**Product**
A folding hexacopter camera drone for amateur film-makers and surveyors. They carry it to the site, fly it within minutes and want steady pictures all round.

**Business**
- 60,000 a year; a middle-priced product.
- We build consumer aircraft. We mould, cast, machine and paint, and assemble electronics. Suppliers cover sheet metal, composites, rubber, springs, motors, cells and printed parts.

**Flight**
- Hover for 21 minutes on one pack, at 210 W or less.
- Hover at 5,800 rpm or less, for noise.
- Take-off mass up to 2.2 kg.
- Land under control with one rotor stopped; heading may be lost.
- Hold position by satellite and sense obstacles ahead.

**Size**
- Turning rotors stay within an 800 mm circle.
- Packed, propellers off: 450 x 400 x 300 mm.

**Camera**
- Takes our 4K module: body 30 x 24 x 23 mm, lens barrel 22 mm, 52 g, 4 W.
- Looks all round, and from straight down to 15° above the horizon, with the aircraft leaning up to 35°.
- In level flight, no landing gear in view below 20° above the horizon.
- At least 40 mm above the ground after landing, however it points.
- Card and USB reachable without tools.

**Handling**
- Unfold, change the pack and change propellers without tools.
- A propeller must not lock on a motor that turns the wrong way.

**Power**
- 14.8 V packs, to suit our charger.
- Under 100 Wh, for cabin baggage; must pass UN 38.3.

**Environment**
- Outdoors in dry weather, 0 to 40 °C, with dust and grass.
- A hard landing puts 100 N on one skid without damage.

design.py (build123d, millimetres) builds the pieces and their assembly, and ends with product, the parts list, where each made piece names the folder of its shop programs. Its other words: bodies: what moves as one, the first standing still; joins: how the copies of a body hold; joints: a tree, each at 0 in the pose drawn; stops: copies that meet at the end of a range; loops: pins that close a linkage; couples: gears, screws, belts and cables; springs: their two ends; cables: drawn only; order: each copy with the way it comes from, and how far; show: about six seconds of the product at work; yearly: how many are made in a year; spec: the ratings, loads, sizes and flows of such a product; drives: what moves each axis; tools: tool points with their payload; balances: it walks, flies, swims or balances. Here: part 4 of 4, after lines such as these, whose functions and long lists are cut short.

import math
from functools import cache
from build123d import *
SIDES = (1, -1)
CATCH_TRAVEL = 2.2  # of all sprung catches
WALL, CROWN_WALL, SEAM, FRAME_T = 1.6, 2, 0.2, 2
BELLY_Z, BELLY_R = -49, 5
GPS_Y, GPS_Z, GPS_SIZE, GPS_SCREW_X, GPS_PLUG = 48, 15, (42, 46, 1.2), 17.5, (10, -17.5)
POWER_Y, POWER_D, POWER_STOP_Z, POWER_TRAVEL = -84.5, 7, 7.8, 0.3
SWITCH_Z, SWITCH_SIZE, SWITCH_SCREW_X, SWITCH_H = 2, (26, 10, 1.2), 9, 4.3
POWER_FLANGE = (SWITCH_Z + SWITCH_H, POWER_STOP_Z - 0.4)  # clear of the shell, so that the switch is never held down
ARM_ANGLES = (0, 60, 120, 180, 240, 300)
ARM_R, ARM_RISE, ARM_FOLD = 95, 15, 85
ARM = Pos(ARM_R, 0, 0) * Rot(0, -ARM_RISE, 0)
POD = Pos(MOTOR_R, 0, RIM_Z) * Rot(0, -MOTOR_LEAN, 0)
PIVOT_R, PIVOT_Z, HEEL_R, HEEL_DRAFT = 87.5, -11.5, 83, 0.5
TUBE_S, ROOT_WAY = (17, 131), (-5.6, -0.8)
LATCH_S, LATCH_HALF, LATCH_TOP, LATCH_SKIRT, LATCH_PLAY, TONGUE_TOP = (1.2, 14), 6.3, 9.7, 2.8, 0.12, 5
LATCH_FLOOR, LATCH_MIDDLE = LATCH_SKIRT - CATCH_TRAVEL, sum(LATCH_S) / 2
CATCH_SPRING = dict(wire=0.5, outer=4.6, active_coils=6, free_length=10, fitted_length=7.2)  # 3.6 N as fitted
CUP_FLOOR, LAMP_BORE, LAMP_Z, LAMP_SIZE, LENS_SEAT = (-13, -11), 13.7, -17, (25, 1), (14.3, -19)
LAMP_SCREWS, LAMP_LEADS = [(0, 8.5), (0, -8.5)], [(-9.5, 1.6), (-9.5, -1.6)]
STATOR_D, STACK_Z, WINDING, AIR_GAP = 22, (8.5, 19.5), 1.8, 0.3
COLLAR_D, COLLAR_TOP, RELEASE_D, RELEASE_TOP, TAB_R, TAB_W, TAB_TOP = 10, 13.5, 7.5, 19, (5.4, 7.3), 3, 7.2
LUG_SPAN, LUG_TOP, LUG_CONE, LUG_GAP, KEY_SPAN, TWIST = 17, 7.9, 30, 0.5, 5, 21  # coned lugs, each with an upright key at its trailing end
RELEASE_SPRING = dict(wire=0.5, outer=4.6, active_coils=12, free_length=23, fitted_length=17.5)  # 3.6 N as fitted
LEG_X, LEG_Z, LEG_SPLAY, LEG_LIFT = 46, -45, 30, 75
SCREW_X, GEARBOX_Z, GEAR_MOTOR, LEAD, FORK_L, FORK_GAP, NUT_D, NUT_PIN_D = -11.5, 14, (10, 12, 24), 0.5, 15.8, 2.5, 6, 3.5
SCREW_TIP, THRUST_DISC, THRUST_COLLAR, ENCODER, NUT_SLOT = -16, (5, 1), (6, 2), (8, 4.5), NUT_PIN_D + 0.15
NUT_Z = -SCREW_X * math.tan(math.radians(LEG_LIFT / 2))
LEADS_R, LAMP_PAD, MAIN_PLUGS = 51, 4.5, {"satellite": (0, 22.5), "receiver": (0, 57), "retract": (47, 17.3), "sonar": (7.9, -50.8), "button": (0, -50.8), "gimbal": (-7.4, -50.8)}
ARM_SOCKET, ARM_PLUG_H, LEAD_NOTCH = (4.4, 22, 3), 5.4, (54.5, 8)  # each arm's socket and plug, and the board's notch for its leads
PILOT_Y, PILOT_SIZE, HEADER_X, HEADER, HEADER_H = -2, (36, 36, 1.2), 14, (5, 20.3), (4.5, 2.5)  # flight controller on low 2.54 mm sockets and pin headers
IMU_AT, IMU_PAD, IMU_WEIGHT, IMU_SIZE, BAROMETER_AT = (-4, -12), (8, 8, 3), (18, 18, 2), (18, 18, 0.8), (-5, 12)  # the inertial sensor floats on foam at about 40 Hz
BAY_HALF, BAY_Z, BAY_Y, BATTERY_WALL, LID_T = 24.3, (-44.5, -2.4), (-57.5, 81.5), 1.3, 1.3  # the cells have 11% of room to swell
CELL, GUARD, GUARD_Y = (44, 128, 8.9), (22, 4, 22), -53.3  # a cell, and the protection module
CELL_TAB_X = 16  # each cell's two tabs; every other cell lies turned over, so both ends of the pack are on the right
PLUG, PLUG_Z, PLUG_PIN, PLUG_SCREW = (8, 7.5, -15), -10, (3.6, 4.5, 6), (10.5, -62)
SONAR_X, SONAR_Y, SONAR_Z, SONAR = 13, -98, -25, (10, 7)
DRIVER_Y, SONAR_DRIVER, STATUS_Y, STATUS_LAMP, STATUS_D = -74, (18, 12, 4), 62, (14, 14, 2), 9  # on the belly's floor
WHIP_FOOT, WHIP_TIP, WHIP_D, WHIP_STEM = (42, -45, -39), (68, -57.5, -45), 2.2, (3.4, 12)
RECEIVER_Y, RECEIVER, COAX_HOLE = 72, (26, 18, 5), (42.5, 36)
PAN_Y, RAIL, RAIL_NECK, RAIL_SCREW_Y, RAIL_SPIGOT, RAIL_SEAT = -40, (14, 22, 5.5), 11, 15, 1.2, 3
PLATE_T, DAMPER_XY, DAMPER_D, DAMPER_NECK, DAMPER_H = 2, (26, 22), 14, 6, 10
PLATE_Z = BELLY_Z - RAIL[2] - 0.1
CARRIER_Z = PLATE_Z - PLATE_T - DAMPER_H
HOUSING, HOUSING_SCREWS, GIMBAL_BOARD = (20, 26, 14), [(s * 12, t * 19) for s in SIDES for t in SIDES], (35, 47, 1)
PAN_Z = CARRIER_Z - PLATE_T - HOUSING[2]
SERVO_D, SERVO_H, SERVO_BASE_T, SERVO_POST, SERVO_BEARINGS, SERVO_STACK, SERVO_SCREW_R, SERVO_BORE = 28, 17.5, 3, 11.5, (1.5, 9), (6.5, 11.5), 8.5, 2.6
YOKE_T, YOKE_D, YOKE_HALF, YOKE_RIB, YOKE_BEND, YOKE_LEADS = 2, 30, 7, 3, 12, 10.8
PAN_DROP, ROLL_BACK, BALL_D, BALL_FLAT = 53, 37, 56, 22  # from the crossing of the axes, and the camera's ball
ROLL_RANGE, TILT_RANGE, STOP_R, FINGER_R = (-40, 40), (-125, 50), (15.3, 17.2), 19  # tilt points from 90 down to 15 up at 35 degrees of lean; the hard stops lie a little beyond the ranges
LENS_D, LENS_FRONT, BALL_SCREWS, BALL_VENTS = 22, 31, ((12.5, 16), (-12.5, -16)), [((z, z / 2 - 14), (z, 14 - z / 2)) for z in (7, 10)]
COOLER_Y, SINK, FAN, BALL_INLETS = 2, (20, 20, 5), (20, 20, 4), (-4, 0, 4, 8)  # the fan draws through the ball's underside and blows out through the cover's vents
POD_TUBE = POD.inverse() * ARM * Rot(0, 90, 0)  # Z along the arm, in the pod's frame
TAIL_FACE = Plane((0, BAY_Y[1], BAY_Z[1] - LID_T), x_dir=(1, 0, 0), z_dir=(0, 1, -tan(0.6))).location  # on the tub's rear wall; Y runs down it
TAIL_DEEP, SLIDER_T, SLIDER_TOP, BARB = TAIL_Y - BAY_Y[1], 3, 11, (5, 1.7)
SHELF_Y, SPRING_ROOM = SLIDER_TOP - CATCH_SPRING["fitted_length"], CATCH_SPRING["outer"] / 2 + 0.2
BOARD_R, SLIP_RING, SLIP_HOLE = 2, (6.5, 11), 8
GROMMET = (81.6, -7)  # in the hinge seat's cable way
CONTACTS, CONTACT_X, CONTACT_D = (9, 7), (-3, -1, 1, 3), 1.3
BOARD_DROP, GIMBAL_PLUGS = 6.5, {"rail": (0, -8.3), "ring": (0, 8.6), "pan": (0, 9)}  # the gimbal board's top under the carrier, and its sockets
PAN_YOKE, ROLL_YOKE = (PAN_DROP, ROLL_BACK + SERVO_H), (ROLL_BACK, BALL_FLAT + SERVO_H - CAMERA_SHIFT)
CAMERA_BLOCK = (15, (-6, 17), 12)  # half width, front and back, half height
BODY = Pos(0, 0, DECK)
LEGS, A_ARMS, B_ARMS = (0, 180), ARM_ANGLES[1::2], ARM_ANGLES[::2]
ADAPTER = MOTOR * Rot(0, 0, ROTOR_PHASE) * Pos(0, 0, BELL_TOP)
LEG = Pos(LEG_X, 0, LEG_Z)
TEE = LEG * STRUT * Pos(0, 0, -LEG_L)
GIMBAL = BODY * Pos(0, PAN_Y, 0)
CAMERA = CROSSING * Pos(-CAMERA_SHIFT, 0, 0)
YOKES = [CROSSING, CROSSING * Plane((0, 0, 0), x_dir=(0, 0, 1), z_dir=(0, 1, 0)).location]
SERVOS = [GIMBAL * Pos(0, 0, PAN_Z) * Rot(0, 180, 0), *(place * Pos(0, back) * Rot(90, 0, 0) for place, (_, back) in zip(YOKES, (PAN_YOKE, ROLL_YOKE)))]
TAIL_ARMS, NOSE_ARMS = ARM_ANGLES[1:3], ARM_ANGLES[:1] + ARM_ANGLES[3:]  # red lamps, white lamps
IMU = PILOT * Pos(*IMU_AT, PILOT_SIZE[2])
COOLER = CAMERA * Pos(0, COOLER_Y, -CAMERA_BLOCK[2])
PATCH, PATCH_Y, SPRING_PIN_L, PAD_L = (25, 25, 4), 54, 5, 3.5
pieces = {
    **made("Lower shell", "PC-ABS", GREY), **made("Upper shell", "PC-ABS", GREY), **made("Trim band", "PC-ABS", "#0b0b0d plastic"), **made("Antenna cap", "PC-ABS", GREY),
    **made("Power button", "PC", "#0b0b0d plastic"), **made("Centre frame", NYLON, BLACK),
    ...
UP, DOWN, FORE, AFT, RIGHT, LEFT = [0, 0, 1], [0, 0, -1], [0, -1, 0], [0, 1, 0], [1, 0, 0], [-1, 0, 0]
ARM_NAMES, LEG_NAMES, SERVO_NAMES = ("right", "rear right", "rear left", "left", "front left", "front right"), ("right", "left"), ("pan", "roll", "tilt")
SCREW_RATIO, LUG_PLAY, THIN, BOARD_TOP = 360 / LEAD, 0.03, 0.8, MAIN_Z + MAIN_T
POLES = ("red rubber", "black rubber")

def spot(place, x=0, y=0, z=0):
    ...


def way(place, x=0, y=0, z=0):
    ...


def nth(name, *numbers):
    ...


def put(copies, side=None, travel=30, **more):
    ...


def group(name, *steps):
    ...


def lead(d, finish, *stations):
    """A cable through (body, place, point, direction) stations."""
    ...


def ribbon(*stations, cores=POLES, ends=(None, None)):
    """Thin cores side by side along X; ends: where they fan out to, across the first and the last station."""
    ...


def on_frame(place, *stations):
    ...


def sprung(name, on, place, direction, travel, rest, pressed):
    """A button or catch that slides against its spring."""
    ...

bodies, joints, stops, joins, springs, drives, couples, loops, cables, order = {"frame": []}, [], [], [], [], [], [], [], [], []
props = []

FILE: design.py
for k, (name, angle) in enumerate(zip(ARM_NAMES, ARM_ANGLES)):
    n, kind, pair = k + 1, "A" if angle in A_ARMS else "B", k // 2 + 1
    hand = 1 if kind == "A" else -1
    radial = BODY * Rot(0, 0, angle)
    root, pod, hub = radial * ARM, radial * POD, radial * ADAPTER
    arm, latch, rotor, release = (f"{name} {part}" for part in ("arm", "latch", "rotor", "release"))
    adapter_, button, prop = (f"{piece} {kind}-{pair}" for piece in ("Adapter", "Release button", "Propeller"))
    one = lambda piece: f"{piece}-{n}"
    two = lambda piece: nth(piece, n, n + 6)
    motor_screws = nth("Motor screw, thread lock", n, n + 6, n + 12, n + 18)
    lamps = f"Tail lamp board-{TAIL_ARMS.index(angle) + 1}" if angle in TAIL_ARMS else f"Lamp board-{NOSE_ARMS.index(angle) + 1}"
    bodies[arm] = [*map(one, ("Arm root", "Catch spring", "Latch pin", "Arm tube", "Motor pod", "Pod pin", "Pod cap", "Lamp lens", "Motor base", "Motor stator")), lamps, *two("Keeper wire"), *two("Lamp screw"), *two("Rotor bearing outer"), *motor_screws]
    bodies[latch] = [one("Latch button")]
    bodies[rotor] = [*map(one, ("Motor bell", "Magnet ring", "Motor shaft", "Shaft shim", "Shaft clip", "Release spring")), *two("Rotor bearing inner"), *two("Adapter screw, thread lock"), adapter_, prop]
    bodies[release] = [button]
    joints.append({"name": f"{name} fold", "type": "hinge", "on": "frame", "moves": arm, "at": spot(radial, PIVOT_R, 0, PIVOT_Z), "axis": way(radial, y=1), "range": [0, ARM_FOLD], "after": {latch: CATCH_TRAVEL}, "holds_by": [one("Latch button"), one("Hinge seat")]})
    stops += [{"joint": f"{name} fold", "at": end, "between": [one("Arm root"), one("Hinge seat")]} for end in (0, ARM_FOLD)]
    sprung(latch, arm, root * Pos(LATCH_MIDDLE, 0, LATCH_TOP), DOWN, CATCH_TRAVEL, [one("Latch button"), one("Latch pin")], [one("Latch button"), one("Arm root")])
    stops += [{"joint": latch, "at": 0, "between": [one("Latch button"), wire]} for wire in two("Keeper wire")]
    joints.append({"name": rotor, "type": "hinge", "on": arm, "moves": rotor, "at": spot(pod), "axis": way(pod, z=hand)})
    sprung(release, rotor, hub * Pos(0, 0, RELEASE_TOP), DOWN, CATCH_TRAVEL, [button, prop], [button, one("Motor bell")])
    drives.append({"joint": rotor, "by": [one("Motor stator"), one("Magnet ring")], "rated": 0.08, "peak": 0.15, "speed": 54000})
    springs += [{"copy": one("Catch spring"), "from": [arm, spot(root, LATCH_MIDDLE, 0, LATCH_FLOOR)], "to": [latch, spot(root, LATCH_MIDDLE, 0, LATCH_FLOOR + CATCH_SPRING["fitted_length"])]},
                {"copy": one("Release spring"), "from": [rotor, spot(hub)], "to": [release, spot(hub, z=RELEASE_SPRING["fitted_length"])]}]
    joins += [[one(a), one(b), how] for a, b, how in (("Hinge pin", "Hinge seat", "press"), ("Arm tube", "Arm root", "glue"), ("Arm tube", "Motor pod", "glue"), ("Pod pin", "Motor pod", "glue"), ("Pod cap", "Motor pod", "glue"), ("Arm plug", "Arm socket", "snap"),
                                                      ("Motor stator", "Motor base", "glue"), ("Magnet ring", "Motor bell", "glue"), ("Motor shaft", "Motor bell", "press"), ("Shaft clip", "Motor shaft", "snap"), ("Cable grommet", "Hinge seat", "glue"))]
    joins.append([one("Arm socket"), "Main board-1", "solder"])
    joins += [[copy, one(seat), how] for piece, seat, how in (("Keeper wire", "Arm root", "glue"), ("Rotor bearing outer", "Motor base", "glue")) for copy in two(piece)]
    joins += [[copy, one("Motor shaft"), "press"] for copy in two("Rotor bearing inner")]  # a push fit, kept between the hub and the clip's shim
    up, down = way(pod, z=1), way(pod, z=-1)
    # The bell lies on the anvil while shaft and bearings are pressed; the outer rings slide into the base and are bonded there, so that no force passes the balls
    lower_bearing, upper_bearing = map(list, zip(two("Rotor bearing outer"), two("Rotor bearing inner")))
    order += [
        group(f"{name} stator", put(one("Motor base")), put(one("Motor stator"), up)),
        group(f"{name} motor", put(one("Motor bell")), put(one("Motor shaft"), down), put(upper_bearing, down, 25), put(one("Magnet ring"), down), put(f"@{name} stator", down), put(lower_bearing, down, 10),
              put(one("Shaft shim"), down, 10), put(one("Shaft clip"), way(pod, x=-1), 16), put(one("Release spring"), up, 10), put(button, up, 25), put(adapter_, up, 25), put(two("Adapter screw, thread lock"), up, 20)),
        group(arm, put(one("Arm root")), put(one("Arm tube"), way(root, x=1), 25), put(one("Motor pod"), way(root, x=1), 25), put(one("Pod pin"), up, 10), put(one("Pod cap"), up, 10), put(one("Catch spring"), way(root, z=1), 15), put(one("Latch button"), way(root, z=1), 15), put(one("Latch pin"), way(root, y=1), 20),
              *(put(wire, way(root, y=s), 15) for wire, s in zip(two("Keeper wire"), SIDES)), put(f"@{name} motor", up, 20), put(motor_screws, down, 20), put(lamps, down, 15), put(one("Lamp lens"), down, 10),
              put(two("Lamp screw"), down, 15), put(one("Hinge seat"), way(root, z=1), 35), put(one("Hinge pin"), way(root, y=1), 30), put(one("Cable grommet"), way(radial, x=-1), 16))]
    props.append(put(prop, path=[[LUG_PLAY * v for v in up], [20 * v for v in up]], lead=hand * LUG_PLAY * 360 / TWIST, at=spot(hub), aside={button: [CATCH_TRAVEL * v for v in down]}))
    neck = pod * POD_TUBE
    # Three phase wires side by side, two lamp wires over them; all five hang in a loop that the folding arm draws out
    phase = lambda y: [(arm, neck, (2.4, y, TUBE_S[1] - 6), UP), (arm, pod, (-17.5, y, -14.9), RIGHT), (arm, pod, (-13.6, y, -12.4), (0.45, 0, 1)), (arm, pod, (-11.3, y, -9), (1, 0, 1)), (arm, pod, (-9.6, y, CUP_FLOOR[1] + STACK_Z[0] - WINDING), UP)]
    lamp = lambda s: [(arm, neck, (0.6, s * 1.9, TUBE_S[1] - 10), UP), (arm, pod, (-18.5, s * 2.9, -14.4), (1, 0, -0.15)), (arm, pod, (-13, s * 2.9, -15.2), (1, 0, -0.1)), (arm, pod, (LAMP_LEADS[0][0], s * LAMP_LEADS[0][1], LAMP_Z + 0.2), (1, -s * 0.4, -0.8))]
    wires = [(1.5, "black rubber", 1.55 * s, -0.6, phase(1.55 * s)) for s in (1, 0, -1)] + [(0.9, colour, 0.78 * s, 0.65, lamp(s)) for s, colour in zip(SIDES, POLES)]
    for d, finish, y, up_by, end in wires:
        cables.append(lead(d, finish, *on_frame(radial, ((LEADS_R + ARM_SOCKET[0] / 2 + 0.6, y, BOARD_TOP + 3.8 + up_by), (1, 0, -0.5)), ((58.6 + up_by, y, 2.6), (0.25, 0, -1)), ((61 + up_by, y, -6), (0.25, 0, -1)), ((67.5, y, -14.6 + up_by), RIGHT),
                                                ((75.5, y, -8.6 + up_by), (1, 0, 0.9)), ((GROMMET[0], y, GROMMET[1] + up_by), (1, 0, 0.05))),
                           (arm, root, (-8, y, -3.2 + up_by), RIGHT), (arm, root, (TUBE_S[0] + 2, y, -2.4 + up_by), RIGHT), (arm, root, (80, y, -2 + up_by), RIGHT), *end))

for k, (name, angle) in enumerate(zip(LEG_NAMES, LEGS)):
    n, pivot, tee = k + 1, BODY * Rot(0, 0, angle) * LEG, BODY * Rot(0, 0, angle) * TEE
    leg, nut, spindle = f"{name} leg", f"{name} nut", f"{name} screw"
    one = lambda piece: f"{piece}-{n}"
    two = lambda piece: nth(piece, n, n + 2)
    bodies[leg], bodies[nut], bodies[spindle] = [*map(one, ("Trunnion", "Strut", "Skid tee", "Tee screw", "Skid")), *two("Foam sleeve")], [one("Retract nut")], [one("Lead screw"), one("Thrust collar, thread lock")]
    joints += [{"name": leg, "type": "hinge", "on": "frame", "moves": leg, "at": spot(pivot), "axis": way(pivot, y=-1), "range": [0, LEG_LIFT]},
               {"name": nut, "type": "slide", "on": "frame", "moves": nut, "at": spot(pivot, SCREW_X, 0, NUT_Z), "axis": DOWN, "range": [0, 2 * NUT_Z]},
               {"name": spindle, "type": "hinge", "on": "frame", "moves": spindle, "at": spot(pivot, SCREW_X), "axis": UP}]
    loops.append({"between": [leg, nut], "type": "slot", "at": spot(pivot, SCREW_X, 0, NUT_Z), "axis": AFT, "along": way(pivot, SCREW_X, 0, NUT_Z)})
    stops += [{"joint": nut, "at": end, "between": [one("Retract nut"), one("Retract case")]} for end in (0, 2 * NUT_Z)]
    couples.append({"follows": spindle, "drive": nut, "ratio": SCREW_RATIO, "between": [one("Lead screw"), one("Retract nut")]})
    drives.append({"joint": leg, "by": [one("Retract motor"), one("Lead screw")], "rated": 0.3, "peak": 0.9, "speed": 30})
    joins += [[one(a), one(b), how] for a, b, how in (("Leg pin", "Retract case", "press"), ("Leg pin", "Retract cover", "press"), ("Thrust collar, thread lock", "Lead screw", "glue"), ("Strut", "Trunnion", "glue"), ("Strut", "Skid tee", "glue"), ("Skid", "Skid tee", "glue"))] + [[foam_, one("Skid"), "press"] for foam_ in two("Foam sleeve")]
    order.append(group(leg, put([one("Retract motor"), one("Lead screw")]), put(one("Retract nut"), DOWN, 30), put(one("Thrust collar, thread lock"), DOWN, 10), put(one("Trunnion"), way(pivot, -SCREW_X, 0, -NUT_Z), 20), put(one("Retract case"), way(pivot, y=1), 15),
                       put(one("Thrust disc"), way(pivot, y=-1), 15), put(one("Retract cover"), way(pivot, y=-1), 15), put(two("Case screw"), way(pivot, y=-1), 15), put(one("Leg pin"), way(pivot, y=-1), 20), put(one("Strut"), way(tee, z=-1), 25), put(one("Skid tee"), way(tee, z=-1), 25),
                       put(one("Tee screw"), way(tee, x=1), 25), put(one("Skid"), way(tee, y=1), 170), *(put(foam_, way(tee, y=s), 55) for foam_, s in zip(two("Foam sleeve"), SIDES))))
    x, y = MAIN_PLUGS["retract"]
    cables += ribbon(*on_frame(BODY * Rot(0, 0, angle), ((LEG_X + SCREW_X, 0, LEG_Z + GEARBOX_Z + GEAR_MOTOR[2] + ENCODER[1]), UP), ((LEG_X + SCREW_X + 1.5, 2.2, 1.4), (1, 1, 0.3)), ((x + 1, 11, 2), (0.2, 1, 0)), ((x + 2, y + 5, 2), AFT),
                               ((x + 2, y + 8.6, 7), UP), ((x + 1, y + 4.5, 12.5), FORE), ((x, y, BOARD_TOP), DOWN)))

# Gimbal: each motor's base belongs to the body before its joint, its bell to the one after
carried = {"pan": ["Pan yoke-1", "Yoke cap-1", "Slip ring rotor-1", "Index magnet-1", *nth("Cable bush", 1, 2)], "roll": ["Roll yoke-1", "Yoke cap-2", *nth("Cable bush", 3, 4)],
           "tilt": ["Camera shell-1", "Camera cover-1", "Camera module-1", "Heat sink-1", "Camera fan-1", "Lens glass-1", *nth("Camera screw", 1, 2)]}
for k, (name, place, before, limits, speed) in enumerate(zip(SERVO_NAMES, SERVOS, ("frame", *SERVO_NAMES), (None, list(ROLL_RANGE), list(TILT_RANGE)), (90, 90, 30))):
    n = k + 1
    one = lambda piece: f"{piece}-{n}"
    two = lambda piece: nth(piece, n, n + 3)
    bodies[before] += [*map(one, ("Gimbal motor base", "Gimbal stator", "Angle sensor")), *two("Gimbal bearing outer"), *two("Gimbal screw")]
    bodies[name] = [*map(one, ("Gimbal motor bell", "Gimbal magnet ring", "Gimbal shaft")), *two("Gimbal bearing inner"), *nth("Gimbal screw", n + 6, n + 9), *carried[name]]
    joints.append({"name": name, "type": "hinge", "on": before, "moves": name, "at": spot(place, z=SERVO_H / 2), "axis": way(place, z=1), **({"range": limits} if limits else {})})
    drives.append({"joint": name, "by": [one("Gimbal stator"), one("Gimbal magnet ring")], "rated": 0.02, "peak": 0.035, "speed": speed})
    joins += [[one(a), one(b), how] for a, b, how in (("Gimbal stator", "Gimbal motor base", "glue"), ("Angle sensor", "Gimbal motor base", "glue"), ("Gimbal magnet ring", "Gimbal motor bell", "glue"), ("Gimbal shaft", "Gimbal motor bell", "press"))]
    joins += [[copy, one("Gimbal motor base"), "glue"] for copy in two("Gimbal bearing outer")]
    joins += [[copy, one("Gimbal shaft"), "press"] for copy in two("Gimbal bearing inner")]  # a push fit, clamped between the shaft's head and the hub
    up, down = way(place, z=1), way(place, z=-1)
    # The shaft's head stands on the anvil while bearings and bell are pressed on; the outer rings slide into the base and are bonded there
    lower_bearing, upper_bearing = map(list, zip(two("Gimbal bearing outer"), two("Gimbal bearing inner")))
    order += [group(f"{name} bell", put(one("Gimbal motor bell")), put(one("Gimbal magnet ring"), down, 15), *[put("Index magnet-1", down, 10)] * (name == "pan")),
              group(f"{name} stator", put(one("Gimbal motor base")), put(one("Angle sensor"), up, 15), put(one("Gimbal stator"), up, 15)),
              group(f"{name} motor", put(one("Gimbal shaft")), put(lower_bearing, up, 22), put(f"@{name} stator", up, 22), put(upper_bearing, up, 15), put(f"@{name} bell", up, 20))]

handle = BODY * TAIL_FACE * Pos(0, SLIDER_TOP, SPRING_ROOM)
bodies |= {"battery": ["Battery tub-1", "Battery lid-1", "Battery tail-1", "Battery plug-1", "Insulating sheet-1", "Protection module-1", "Catch spring-7", *nth("Cell", 1, 2, 3, 4)], "battery latch": ["Battery latch-1"], "power button": ["Power button-1", "Switch plunger-1"]}
joints.append({"name": "battery", "type": "slide", "on": "frame", "moves": "battery", "at": spot(BODY, z=sum(BAY_Z) / 2), "axis": AFT, "range": [0, 150], "comes_out": True, "after": {"battery latch": CATCH_TRAVEL}, "holds_by": ["Battery latch-1", "Lower shell-1"]})
stops.append({"joint": "battery", "at": 0, "between": ["Battery tub-1", "Battery socket-1"]})
sprung("battery latch", "battery", handle, FORE, CATCH_TRAVEL, ["Battery latch-1", "Battery tail-1"], ["Battery latch-1", "Battery tail-1"])
springs.append({"copy": "Catch spring-7", "from": ["battery", spot(handle, y=-CATCH_SPRING["fitted_length"])], "to": ["battery latch", spot(handle)]})
sprung("power button", "frame", BODY * Pos(0, POWER_Y, POWER_FLANGE[0]), DOWN, POWER_TRAVEL, ["Switch plunger-1", "Power switch-1"], ["Switch plunger-1", "Power switch-1"])
joints[-1]["holds_by"] = ["Switch plunger-1", "Power switch-1"]

# Trim, antenna cap, receiver, sonar driver, status lamp, foil, sheet, cells, the inertial board's stack, heat sink and fan are on adhesive tape, and the yoke caps on peelable silicone
joins += [["Trim band-1", "Upper shell-1", "glue"], ["Antenna cap-1", "Upper shell-1", "glue"], ["Patch antenna-1", "Satellite board-1", "solder"], ["Shield foil-1", "Satellite board-1", "glue"], ["Power switch-1", "Switch board-1", "solder"],
          ["Power button-1", "Switch plunger-1", "rests"], ["Receiver-1", "Centre frame-1", "glue"], ["Sonar driver-1", "Lower shell-1", "glue"], ["Status lamp-1", "Lower shell-1", "glue"],
          *([standoff, "Main board-1", "solder"] for standoff in nth("Standoff", 1, 2)), *([pad_, "Flight controller-1", "glue"] for pad_ in nth("Foam pad", 1, 2)), ["Damping weight-1", "Foam pad-1", "glue"], ["Inertial board-1", "Damping weight-1", "glue"],
          *(join for pins, strip in zip(nth("Header", 1, 2), nth("Header socket", 1, 2)) for join in ([strip, "Main board-1", "solder"], [pins, "Flight controller-1", "solder"], [pins, strip, "press"])),
          *([f"Sonar-{n}", "Lower shell-1", "glue"] for n in (1, 2)), *([f"Whip antenna-{n}", "Lower shell-1", "glue"] for n in (1, 2)),
          ["Battery lid-1", "Battery tub-1", "weld"], ["Battery tail-1", "Battery tub-1", "weld"],
          ["Battery plug-1", "Battery tub-1", "glue"], ["Insulating sheet-1", "Battery plug-1", "glue"], ["Protection module-1", "Battery tub-1", "glue"], ["Cell-1", "Battery tub-1", "glue"], *([f"Cell-{n + 1}", f"Cell-{n}", "glue"] for n in (1, 2, 3)),
          ["Rail contacts-1", "Gimbal rail-1", "glue"], ["Gimbal contacts-1", "Damper plate-1", "glue"], ["Damper plate-1", "Gimbal rail-1", "snap"], ["Slip ring-1", "Gimbal housing-1", "glue"], ["Slip ring rotor-1", "Gimbal shaft-1", "glue"],
          *([damper_, plate, "snap"] for damper_ in nth("Damper", 1, 2, 3, 4) for plate in ("Damper plate-1", "Gimbal carrier-1")),
          ["Yoke cap-1", "Pan yoke-1", "glue"], ["Yoke cap-2", "Roll yoke-1", "glue"], ["Lens glass-1", "Camera module-1", "glue"], ["Heat sink-1", "Camera module-1", "glue"], ["Camera fan-1", "Heat sink-1", "glue"], ["Index magnet-1", "Gimbal motor bell-1", "glue"],
          *([f"{contact}-{n}", holder, "press"] for contact, holder in (("Contact pin", "Rail contacts-1"), ("Contact pad", "Gimbal contacts-1")) for n in (1, 2, 3, 4)), *([f"Pin retainer-{n}", f"Damper pin-{n}", "press"] for n in (1, 2)),
          *([f"Cable bush-{n}", yoke_, "glue"] for n, yoke_ in enumerate(["Pan yoke-1"] * 2 + ["Roll yoke-1"] * 2, 1))]

# Battery: a link from each cell to the next with its balancing tap, the plus lead to the plug, and the minus lead through the protection module
cell_front, cell_z = BAY_Y[0] + PLUG[1] + 0.5, [BAY_Z[0] + BATTERY_WALL + (k + 0.5) * CELL[2] for k in range(4)]
link_x = [s * CELL_TAB_X for s in (-1, 1, -1)]
in_battery = lambda d, finish, *stations: lead(d, finish, *(("battery", BODY, point, direction) for point, direction in stations))
cables += [in_battery(1.5, "tin", ((x, cell_front, low), FORE), ((x, cell_front - CELL[2] / 2, (low + high) / 2), UP), ((x, cell_front, high), AFT)) for x, low, high in zip(link_x, cell_z, cell_z[1:])]
cables += [in_battery(2.5, POLES[0], ((CELL_TAB_X, cell_front, cell_z[3]), (-1, -1, 0)), ((PLUG[0], cell_front - 3.5, PLUG_Z), LEFT)),
           in_battery(2.5, POLES[1], ((CELL_TAB_X, cell_front, cell_z[0]), (-0.2, -1, 0)), ((GUARD[0] / 2, GUARD_Y, cell_z[0]), LEFT)),
           in_battery(2.5, POLES[1], ((-PLUG_PIN[0], GUARD_Y, BAY_Z[0] + BATTERY_WALL + GUARD[2]), UP), ((-PLUG_PIN[0], GUARD_Y, PLUG[2]), UP))]
cables += [in_battery(THIN, "white rubber", ((x, cell_front - 2, z + 0.6), (-x, -5, 0)), ((math.copysign(GUARD[0] / 2, x), GUARD_Y, min(z, -20.5)), (-x, 0, 0))) for x, z in zip(link_x, cell_z[1:])]

# From the power button, the satellite board, the receiver, the gimbal's rail, the sonar driver and the status lamp to their sockets on the main board
# The first two lie in service loops, so that the upper shell stands beside the body while they are plugged
plugged = lambda socket_: ((*MAIN_PLUGS[socket_], BOARD_TOP), DOWN)
SONAR_WAYS, STATUS_WAYS = (-2, -1, 0, 1), (-2, -1, 2)  # across their common plug, in which they share the 5 V and the ground
FOUR_CORES, UNDER_BAY, FLOOR_Z = (*POLES, "white rubber", "yellow rubber"), BAY_Z[0] - 1.5, BELLY_Z + WALL
up_the_nose = lambda x, to: [((x, -71.5, -30), UP), ((x, -71.5, -5), UP), ((x, -69.3, 8), (0, 0.6, 1)), ((to, -57, 14.5), AFT)]
cables += ribbon(*on_frame(BODY, ((0, POWER_Y + 4.5, SWITCH_Z - SWITCH_SIZE[2] - 0.3), AFT), ((0, -76.8, -4), DOWN), ((0, -78, -30), DOWN), ((0, -74.8, -33.5), AFT), *up_the_nose(0, 0), plugged("button")))
cables += ribbon(*on_frame(BODY, ((GPS_PLUG[0], GPS_Y + GPS_PLUG[1] - 2.6, GPS_Z + 0.3), FORE), ((15, 19, 17), (0.7, -1, 0.2)), ((24, 3, 17.5), FORE), ((25, -14, 17), FORE), ((25, -18, 13.5), DOWN), ((25, -14, 10), AFT), ((24, 6, 10.5), AFT),
                           ((17, 19.5, 12.5), (-1, 0.5, 0.1)), ((5, 22.5, 13), LEFT), plugged("satellite")))
cables += ribbon(*on_frame(BODY, ((0, RECEIVER_Y - 3, RECEIVER[2]), (0, -0.6, 1)), ((0, 61.5, 11.5), FORE), plugged("receiver")), cores=FOUR_CORES)
cables += ribbon(*on_frame(BODY, ((0, PAN_Y, PLATE_Z + SPRING_PIN_L), UP), ((0, PAN_Y - 4.5, UNDER_BAY), FORE), ((-5, -52, UNDER_BAY), FORE), ((-5, -60, UNDER_BAY), FORE), ((-5, -67, -39), (0, -0.8, 1)), *up_the_nose(-5, -7), plugged("gimbal")),
                 cores=FOUR_CORES, ends=(CONTACT_X, None))
cables += ribbon(*on_frame(BODY, ((3.4, DRIVER_Y + 2.5, FLOOR_Z + SONAR_DRIVER[2]), UP), *up_the_nose(3.4, 6.6), plugged("sonar")), cores=FOUR_CORES, ends=(None, SONAR_WAYS))
cables += ribbon(*on_frame(BODY, ((5.5, STATUS_Y - STATUS_LAMP[1] / 2, FLOOR_Z + 1), FORE), ((7, 20, FLOOR_Z + 1), FORE), ((7, -60, FLOOR_Z + 1), FORE), ((7, -67, -39), (0, -0.8, 1)), *up_the_nose(6.6, 9.6), plugged("sonar")), cores=FOUR_CORES[:3], ends=(None, STATUS_WAYS))
# The inertial board's flat cable lies in a loose bow round the flight controller's front edge
imu_top = IMU_PAD[2] + IMU_WEIGHT[2] + IMU_SIZE[2]
cables.append(lead(0.3, "#c8802a plastic", *on_frame(IMU, ((0, -IMU_SIZE[1] / 2 + 0.5, imu_top + 0.3), FORE), ((0, -14.5, 2), DOWN), ((0, -5.5, -PILOT_SIZE[2] - 0.3), AFT))))
for s in SIDES:
    cables += ribbon(*on_frame(BODY, ((s * SONAR_X, SONAR_Y + SONAR[1], SONAR_Z), AFT), ((s * 11, -82, -28), (-s * 0.7, 1, -1)), ((s * 6.5, DRIVER_Y - 3.5, FLOOR_Z + SONAR_DRIVER[2]), DOWN)))
    # The coaxial lead of a whip antenna
    coax = [((13, RECEIVER_Y - 5, 3), (1, -1, 0.2)), ((19, 61.6, 4), (1, -0.6, 0)), ((42.5, 47.8, 4), (1, -0.6, 0)), ((44.5, 41, 1.9), (-0.4, -1, -0.2)), ((*COAX_HOLE, -2), DOWN),
            ((38, 26, -14), (-0.6, -1, -0.5)), ((26.6, 11, -16), FORE), ((26.6, -11, -16), FORE), ((35, -30, -16), (0.5, -1, 0)), ((*WHIP_FOOT[:2], WHIP_FOOT[2] + WHIP_STEM[1]), DOWN)]
    cables.append(lead(1.1, "grey rubber", *on_frame(BODY, *(((s * x, y, z), (s * u, v, w)) for (x, y, z), (u, v, w) in coax))))

# In the gimbal: from the contact pads (in a loose bow across the dampers), the slip ring and the pan motor to their sockets, and from the camera to its fan
gimbal_board_z = CARRIER_Z - PLATE_T - BOARD_DROP
cables += ribbon(*on_frame(GIMBAL, ((0, 0, PLATE_Z - PAD_L), DOWN), ((0, -4, CARRIER_Z + 4.6), (0, -1, 0.1)), ((0, -18, CARRIER_Z + 8), FORE), ((0, -21.5, CARRIER_Z + 5), DOWN), ((0, -18, CARRIER_Z + 2), AFT),
                           ((0, -11.5, CARRIER_Z + 2), AFT), ((*GIMBAL_PLUGS["rail"], CARRIER_Z - 1.2), DOWN), ((*GIMBAL_PLUGS["rail"], gimbal_board_z), DOWN)), cores=FOUR_CORES, ends=(CONTACT_X, None))
cables += ribbon(*on_frame(GIMBAL, ((0, SLIP_RING[0] / 2 - 1, PAN_Z + SLIP_RING[1]), (0, 0.4, 1)), ((0, 6.9, CARRIER_Z - 2.6), (0, 0.6, 1)), ((0, 9.6, CARRIER_Z + 1.6), AFT), ((0, 10.6, CARRIER_Z - 2), (0, -0.5, -1)),
                           ((*GIMBAL_PLUGS["ring"], gimbal_board_z), DOWN)), cores=FOUR_CORES)
cables += ribbon(("tilt", COOLER, (0, 13.5, 0), DOWN), ("tilt", COOLER, (0, FAN[1] / 2, -SINK[2] - FAN[2] / 2), (0, -1, -0.6)))
cables += ribbon(*on_frame(GIMBAL, ((0, GIMBAL_PLUGS["pan"][1] + 2.6, gimbal_board_z - GIMBAL_BOARD[2] - 0.3), AFT), ((0, SERVO_D / 2 - 1.6, PAN_Z + YOKE_T - 0.4), (0, -0.4, -1)), ((0, 9.6, PAN_Z - SERVO_STACK[0] + 1.2), (0, -0.3, -1))), cores=FOUR_CORES[:3])


def over_yoke(body, place, drop, back, x):
    """From the hollow shaft that carries a yoke, through its corner and down its back to the next motor."""
    return [(body, place, (x, 0, drop + 4), DOWN), (body, place, (x, 0, drop - 1.5), DOWN), (body, place, (x, 4, drop - 5), AFT), (body, place, (x, back + 0.5, drop - 7.6), (0, 1, -0.4)),
            (body, place, (x, back + 3.4, drop - 15), DOWN), (body, place, (x, back + 3.4, YOKE_LEADS + 3.5), DOWN)]


def into_shaft(body, place, back, x):
    return [(body, place, (x, back + 3.8, 3), DOWN), (body, place, (x, back + 0.6, 0), FORE)]


def into_motor(body, place, back, x):
    return [(body, place, (x, back + 1, YOKE_LEADS), FORE), (body, place, (x, back - SERVO_STACK[0] + 1.2, 9.6), FORE)]


pan_back, roll_back = PAN_YOKE[1], ROLL_YOKE[1]

from_ring = lambda x: [("pan", SERVOS[0], (x, 0, 4), UP), *over_yoke("pan", YOKES[0], PAN_DROP, pan_back, x)]
to_tilt = lambda x: [*from_ring(x), *into_shaft("pan", YOKES[0], pan_back, x), *over_yoke("roll", YOKES[1], ROLL_BACK, roll_back, x)]
cables += [lead(THIN, "black rubber", *from_ring(0.85), *into_motor("pan", YOKES[0], pan_back, 0.85)),  # roll motor and encoder
           lead(THIN, "black rubber", *to_tilt(-0.85), *into_motor("roll", YOKES[1], roll_back, -0.85)),  # tilt motor and encoder
           lead(THIN, "black rubber", *to_tilt(0), *into_shaft("roll", YOKES[1], roll_back, 0), ("tilt", CAMERA, (BALL_FLAT, 0, 0), LEFT), ("tilt", CAMERA, (CAMERA_BLOCK[0], 0, 0), LEFT))]  # camera

order += [
    group("damper plate", put("Damper plate-1"), put(["Gimbal contacts-1", *nth("Contact pad", 1, 2, 3, 4)], UP)),
    group("camera", put("Camera module-1"), put("Heat sink-1", DOWN), put("Camera fan-1", DOWN)),
    group("gimbal", put("Gimbal housing-1"), put("@pan motor", DOWN), put(nth("Gimbal screw", 1, 4), UP), put(["Slip ring-1", "Slip ring rotor-1"], UP), put("Gimbal board-1", UP), put("Gimbal carrier-1", UP), put(nth("Housing screw", 1, 2, 3, 4), UP),
          put(nth("Damper", 1, 2, 3, 4), UP), put("@damper plate", UP), put(nth("Damper pin", 1, 2), UP), put(nth("Pin retainer", 1, 2), DOWN),
          put("Pan yoke-1", DOWN), put(nth("Gimbal screw", 7, 10), DOWN), put("@roll motor", FORE), put([*nth("Gimbal screw", 2, 5), *nth("Cable bush", 1, 2)], AFT), put("Yoke cap-1", AFT),
          put("Roll yoke-1", FORE, 60), put(nth("Gimbal screw", 8, 11), FORE), put("@tilt motor", LEFT), put([*nth("Gimbal screw", 3, 6), *nth("Cable bush", 3, 4)], RIGHT), put("Yoke cap-2", RIGHT), put("Camera shell-1", LEFT, 60), put(nth("Gimbal screw", 9, 12), LEFT),
          put("@camera", LEFT, 50), put("Lens glass-1", FORE), put("Camera cover-1", LEFT), put(nth("Camera screw", 1, 2), LEFT)),
    group("battery tail", put("Battery tail-1"), put("Battery latch-1", way(handle, z=-1)), put("Catch spring-7", way(handle, z=-1))),
    group("battery", put("Battery tub-1"), put("Battery plug-1", UP), put("Insulating sheet-1", AFT, 10), put("Protection module-1", AFT, 10), *(put(f"Cell-{n}", UP, 45) for n in (1, 2, 3, 4)), put("Battery lid-1", UP), put("@battery tail", AFT)),
    group("switch", put("Switch board-1"), put(["Power switch-1", "Switch plunger-1"], UP), put("Power button-1", UP)),
    group("main board", put("Main board-1"), put([*nth("Header socket", 1, 2), *nth("Standoff", 1, 2), *nth("Arm socket", *range(1, 7))], UP)),
    group("pilot", put("Flight controller-1"), put(nth("Header", 1, 2), DOWN), put(nth("Foam pad", 1, 2), UP), put("Damping weight-1", UP), put("Inertial board-1", UP)),
    group("satellite", put("Satellite board-1"), put("Patch antenna-1", UP), put("Shield foil-1", DOWN)),
    group("top", put("Upper shell-1"), put("Trim band-1", UP), put("Antenna cap-1", UP), put("@satellite", DOWN), put("@switch", DOWN), put(nth("Board screw", 5, 6, 7, 8), DOWN)),
    group("centre", put("Centre frame-1"), put("Battery socket-1", DOWN), put(nth("Socket screw", 1, 2), UP), put("Receiver-1", UP)),
    group("aircraft", put("Lower shell-1"), put(nth("Sonar", 1, 2), FORE), put(["Sonar driver-1", "Status lamp-1"], UP, 60), put(nth("Whip antenna", 1, 2), DOWN), put("Gimbal rail-1", DOWN), put(["Rail contacts-1", *nth("Contact pin", 1, 2, 3, 4)], DOWN), put(nth("Rail screw", 1, 2), DOWN, 15), put("@centre", UP),
          *(put(f"@{name} leg", DOWN, 55) for name in LEG_NAMES), put(nth("Retract screw", 1, 2, 3, 4), DOWN, 15), *(put(f"@{name} arm", UP) for name in ARM_NAMES), put(nth("Seat screw", *range(1, 13)), UP),
          put("@main board", UP), put([*nth("Board screw", 1, 2, 3, 4), *nth("Terminal screw, thread lock", 1, 2)], UP), put(nth("Arm plug", *range(1, 7)), UP), put("@pilot", UP), put(nth("Controller screw", 1, 2), UP),
          put("@top", UP), put(nth("Shell screw", *range(1, 7)), DOWN, 55), put("@gimbal", FORE, 110)),
    put("@battery"), put("@aircraft", FORE, 160, aside={"Battery latch-1": [CATCH_TRAVEL * v for v in way(handle, y=-1)]}), *props]

each = lambda part, value, names=ARM_NAMES: {f"{name} {part}": value for name in names}
product = {
    "name": "Folding hexacopter camera drone",
    "yearly": 60000,
    "balances": True,
    "pieces": pieces, "bodies": bodies, "joints": joints, "stops": stops, "joins": joins, "springs": springs, "loops": loops, "couples": couples, "drives": drives, "cables": cables, "order": order,
    "tools": [{"on": "Camera module-1", "at": spot(CAMERA, y=-LENS_FRONT + 2), "payload_kg": 0}],
    "spec": {"grams": 1950, "volts": 14.8, "watts": 210, "run_hours": 0.35, "use": "outdoor", "rpm": 5800},
    "show": [
        {"move": each("latch", CATCH_TRAVEL), "seconds": 0.2}, {"move": each("fold", 60), "seconds": 0.8}, {"move": each("fold", 0), "seconds": 0.8},
        {"move": {**each("latch", 0), "power button": POWER_TRAVEL}, "seconds": 0.2}, {"move": {"power button": 0, **each("rotor", 360)}, "light": True, "seconds": 0.8},
        {"move": {**each("rotor", 2160), **each("leg", LEG_LIFT, LEG_NAMES)}, "seconds": 1.5, "steady": True},
        {"move": {**each("rotor", 3960), "pan": 180, "tilt": -75, "roll": 25}, "seconds": 1.5, "steady": True},
        {"move": {**each("rotor", 5760), "pan": 360, "tilt": 0, "roll": 0}, "seconds": 1.5, "steady": True},
        {"move": {**each("rotor", 7200), **each("leg", 0, LEG_NAMES)}, "seconds": 1.2, "steady": True}],
}
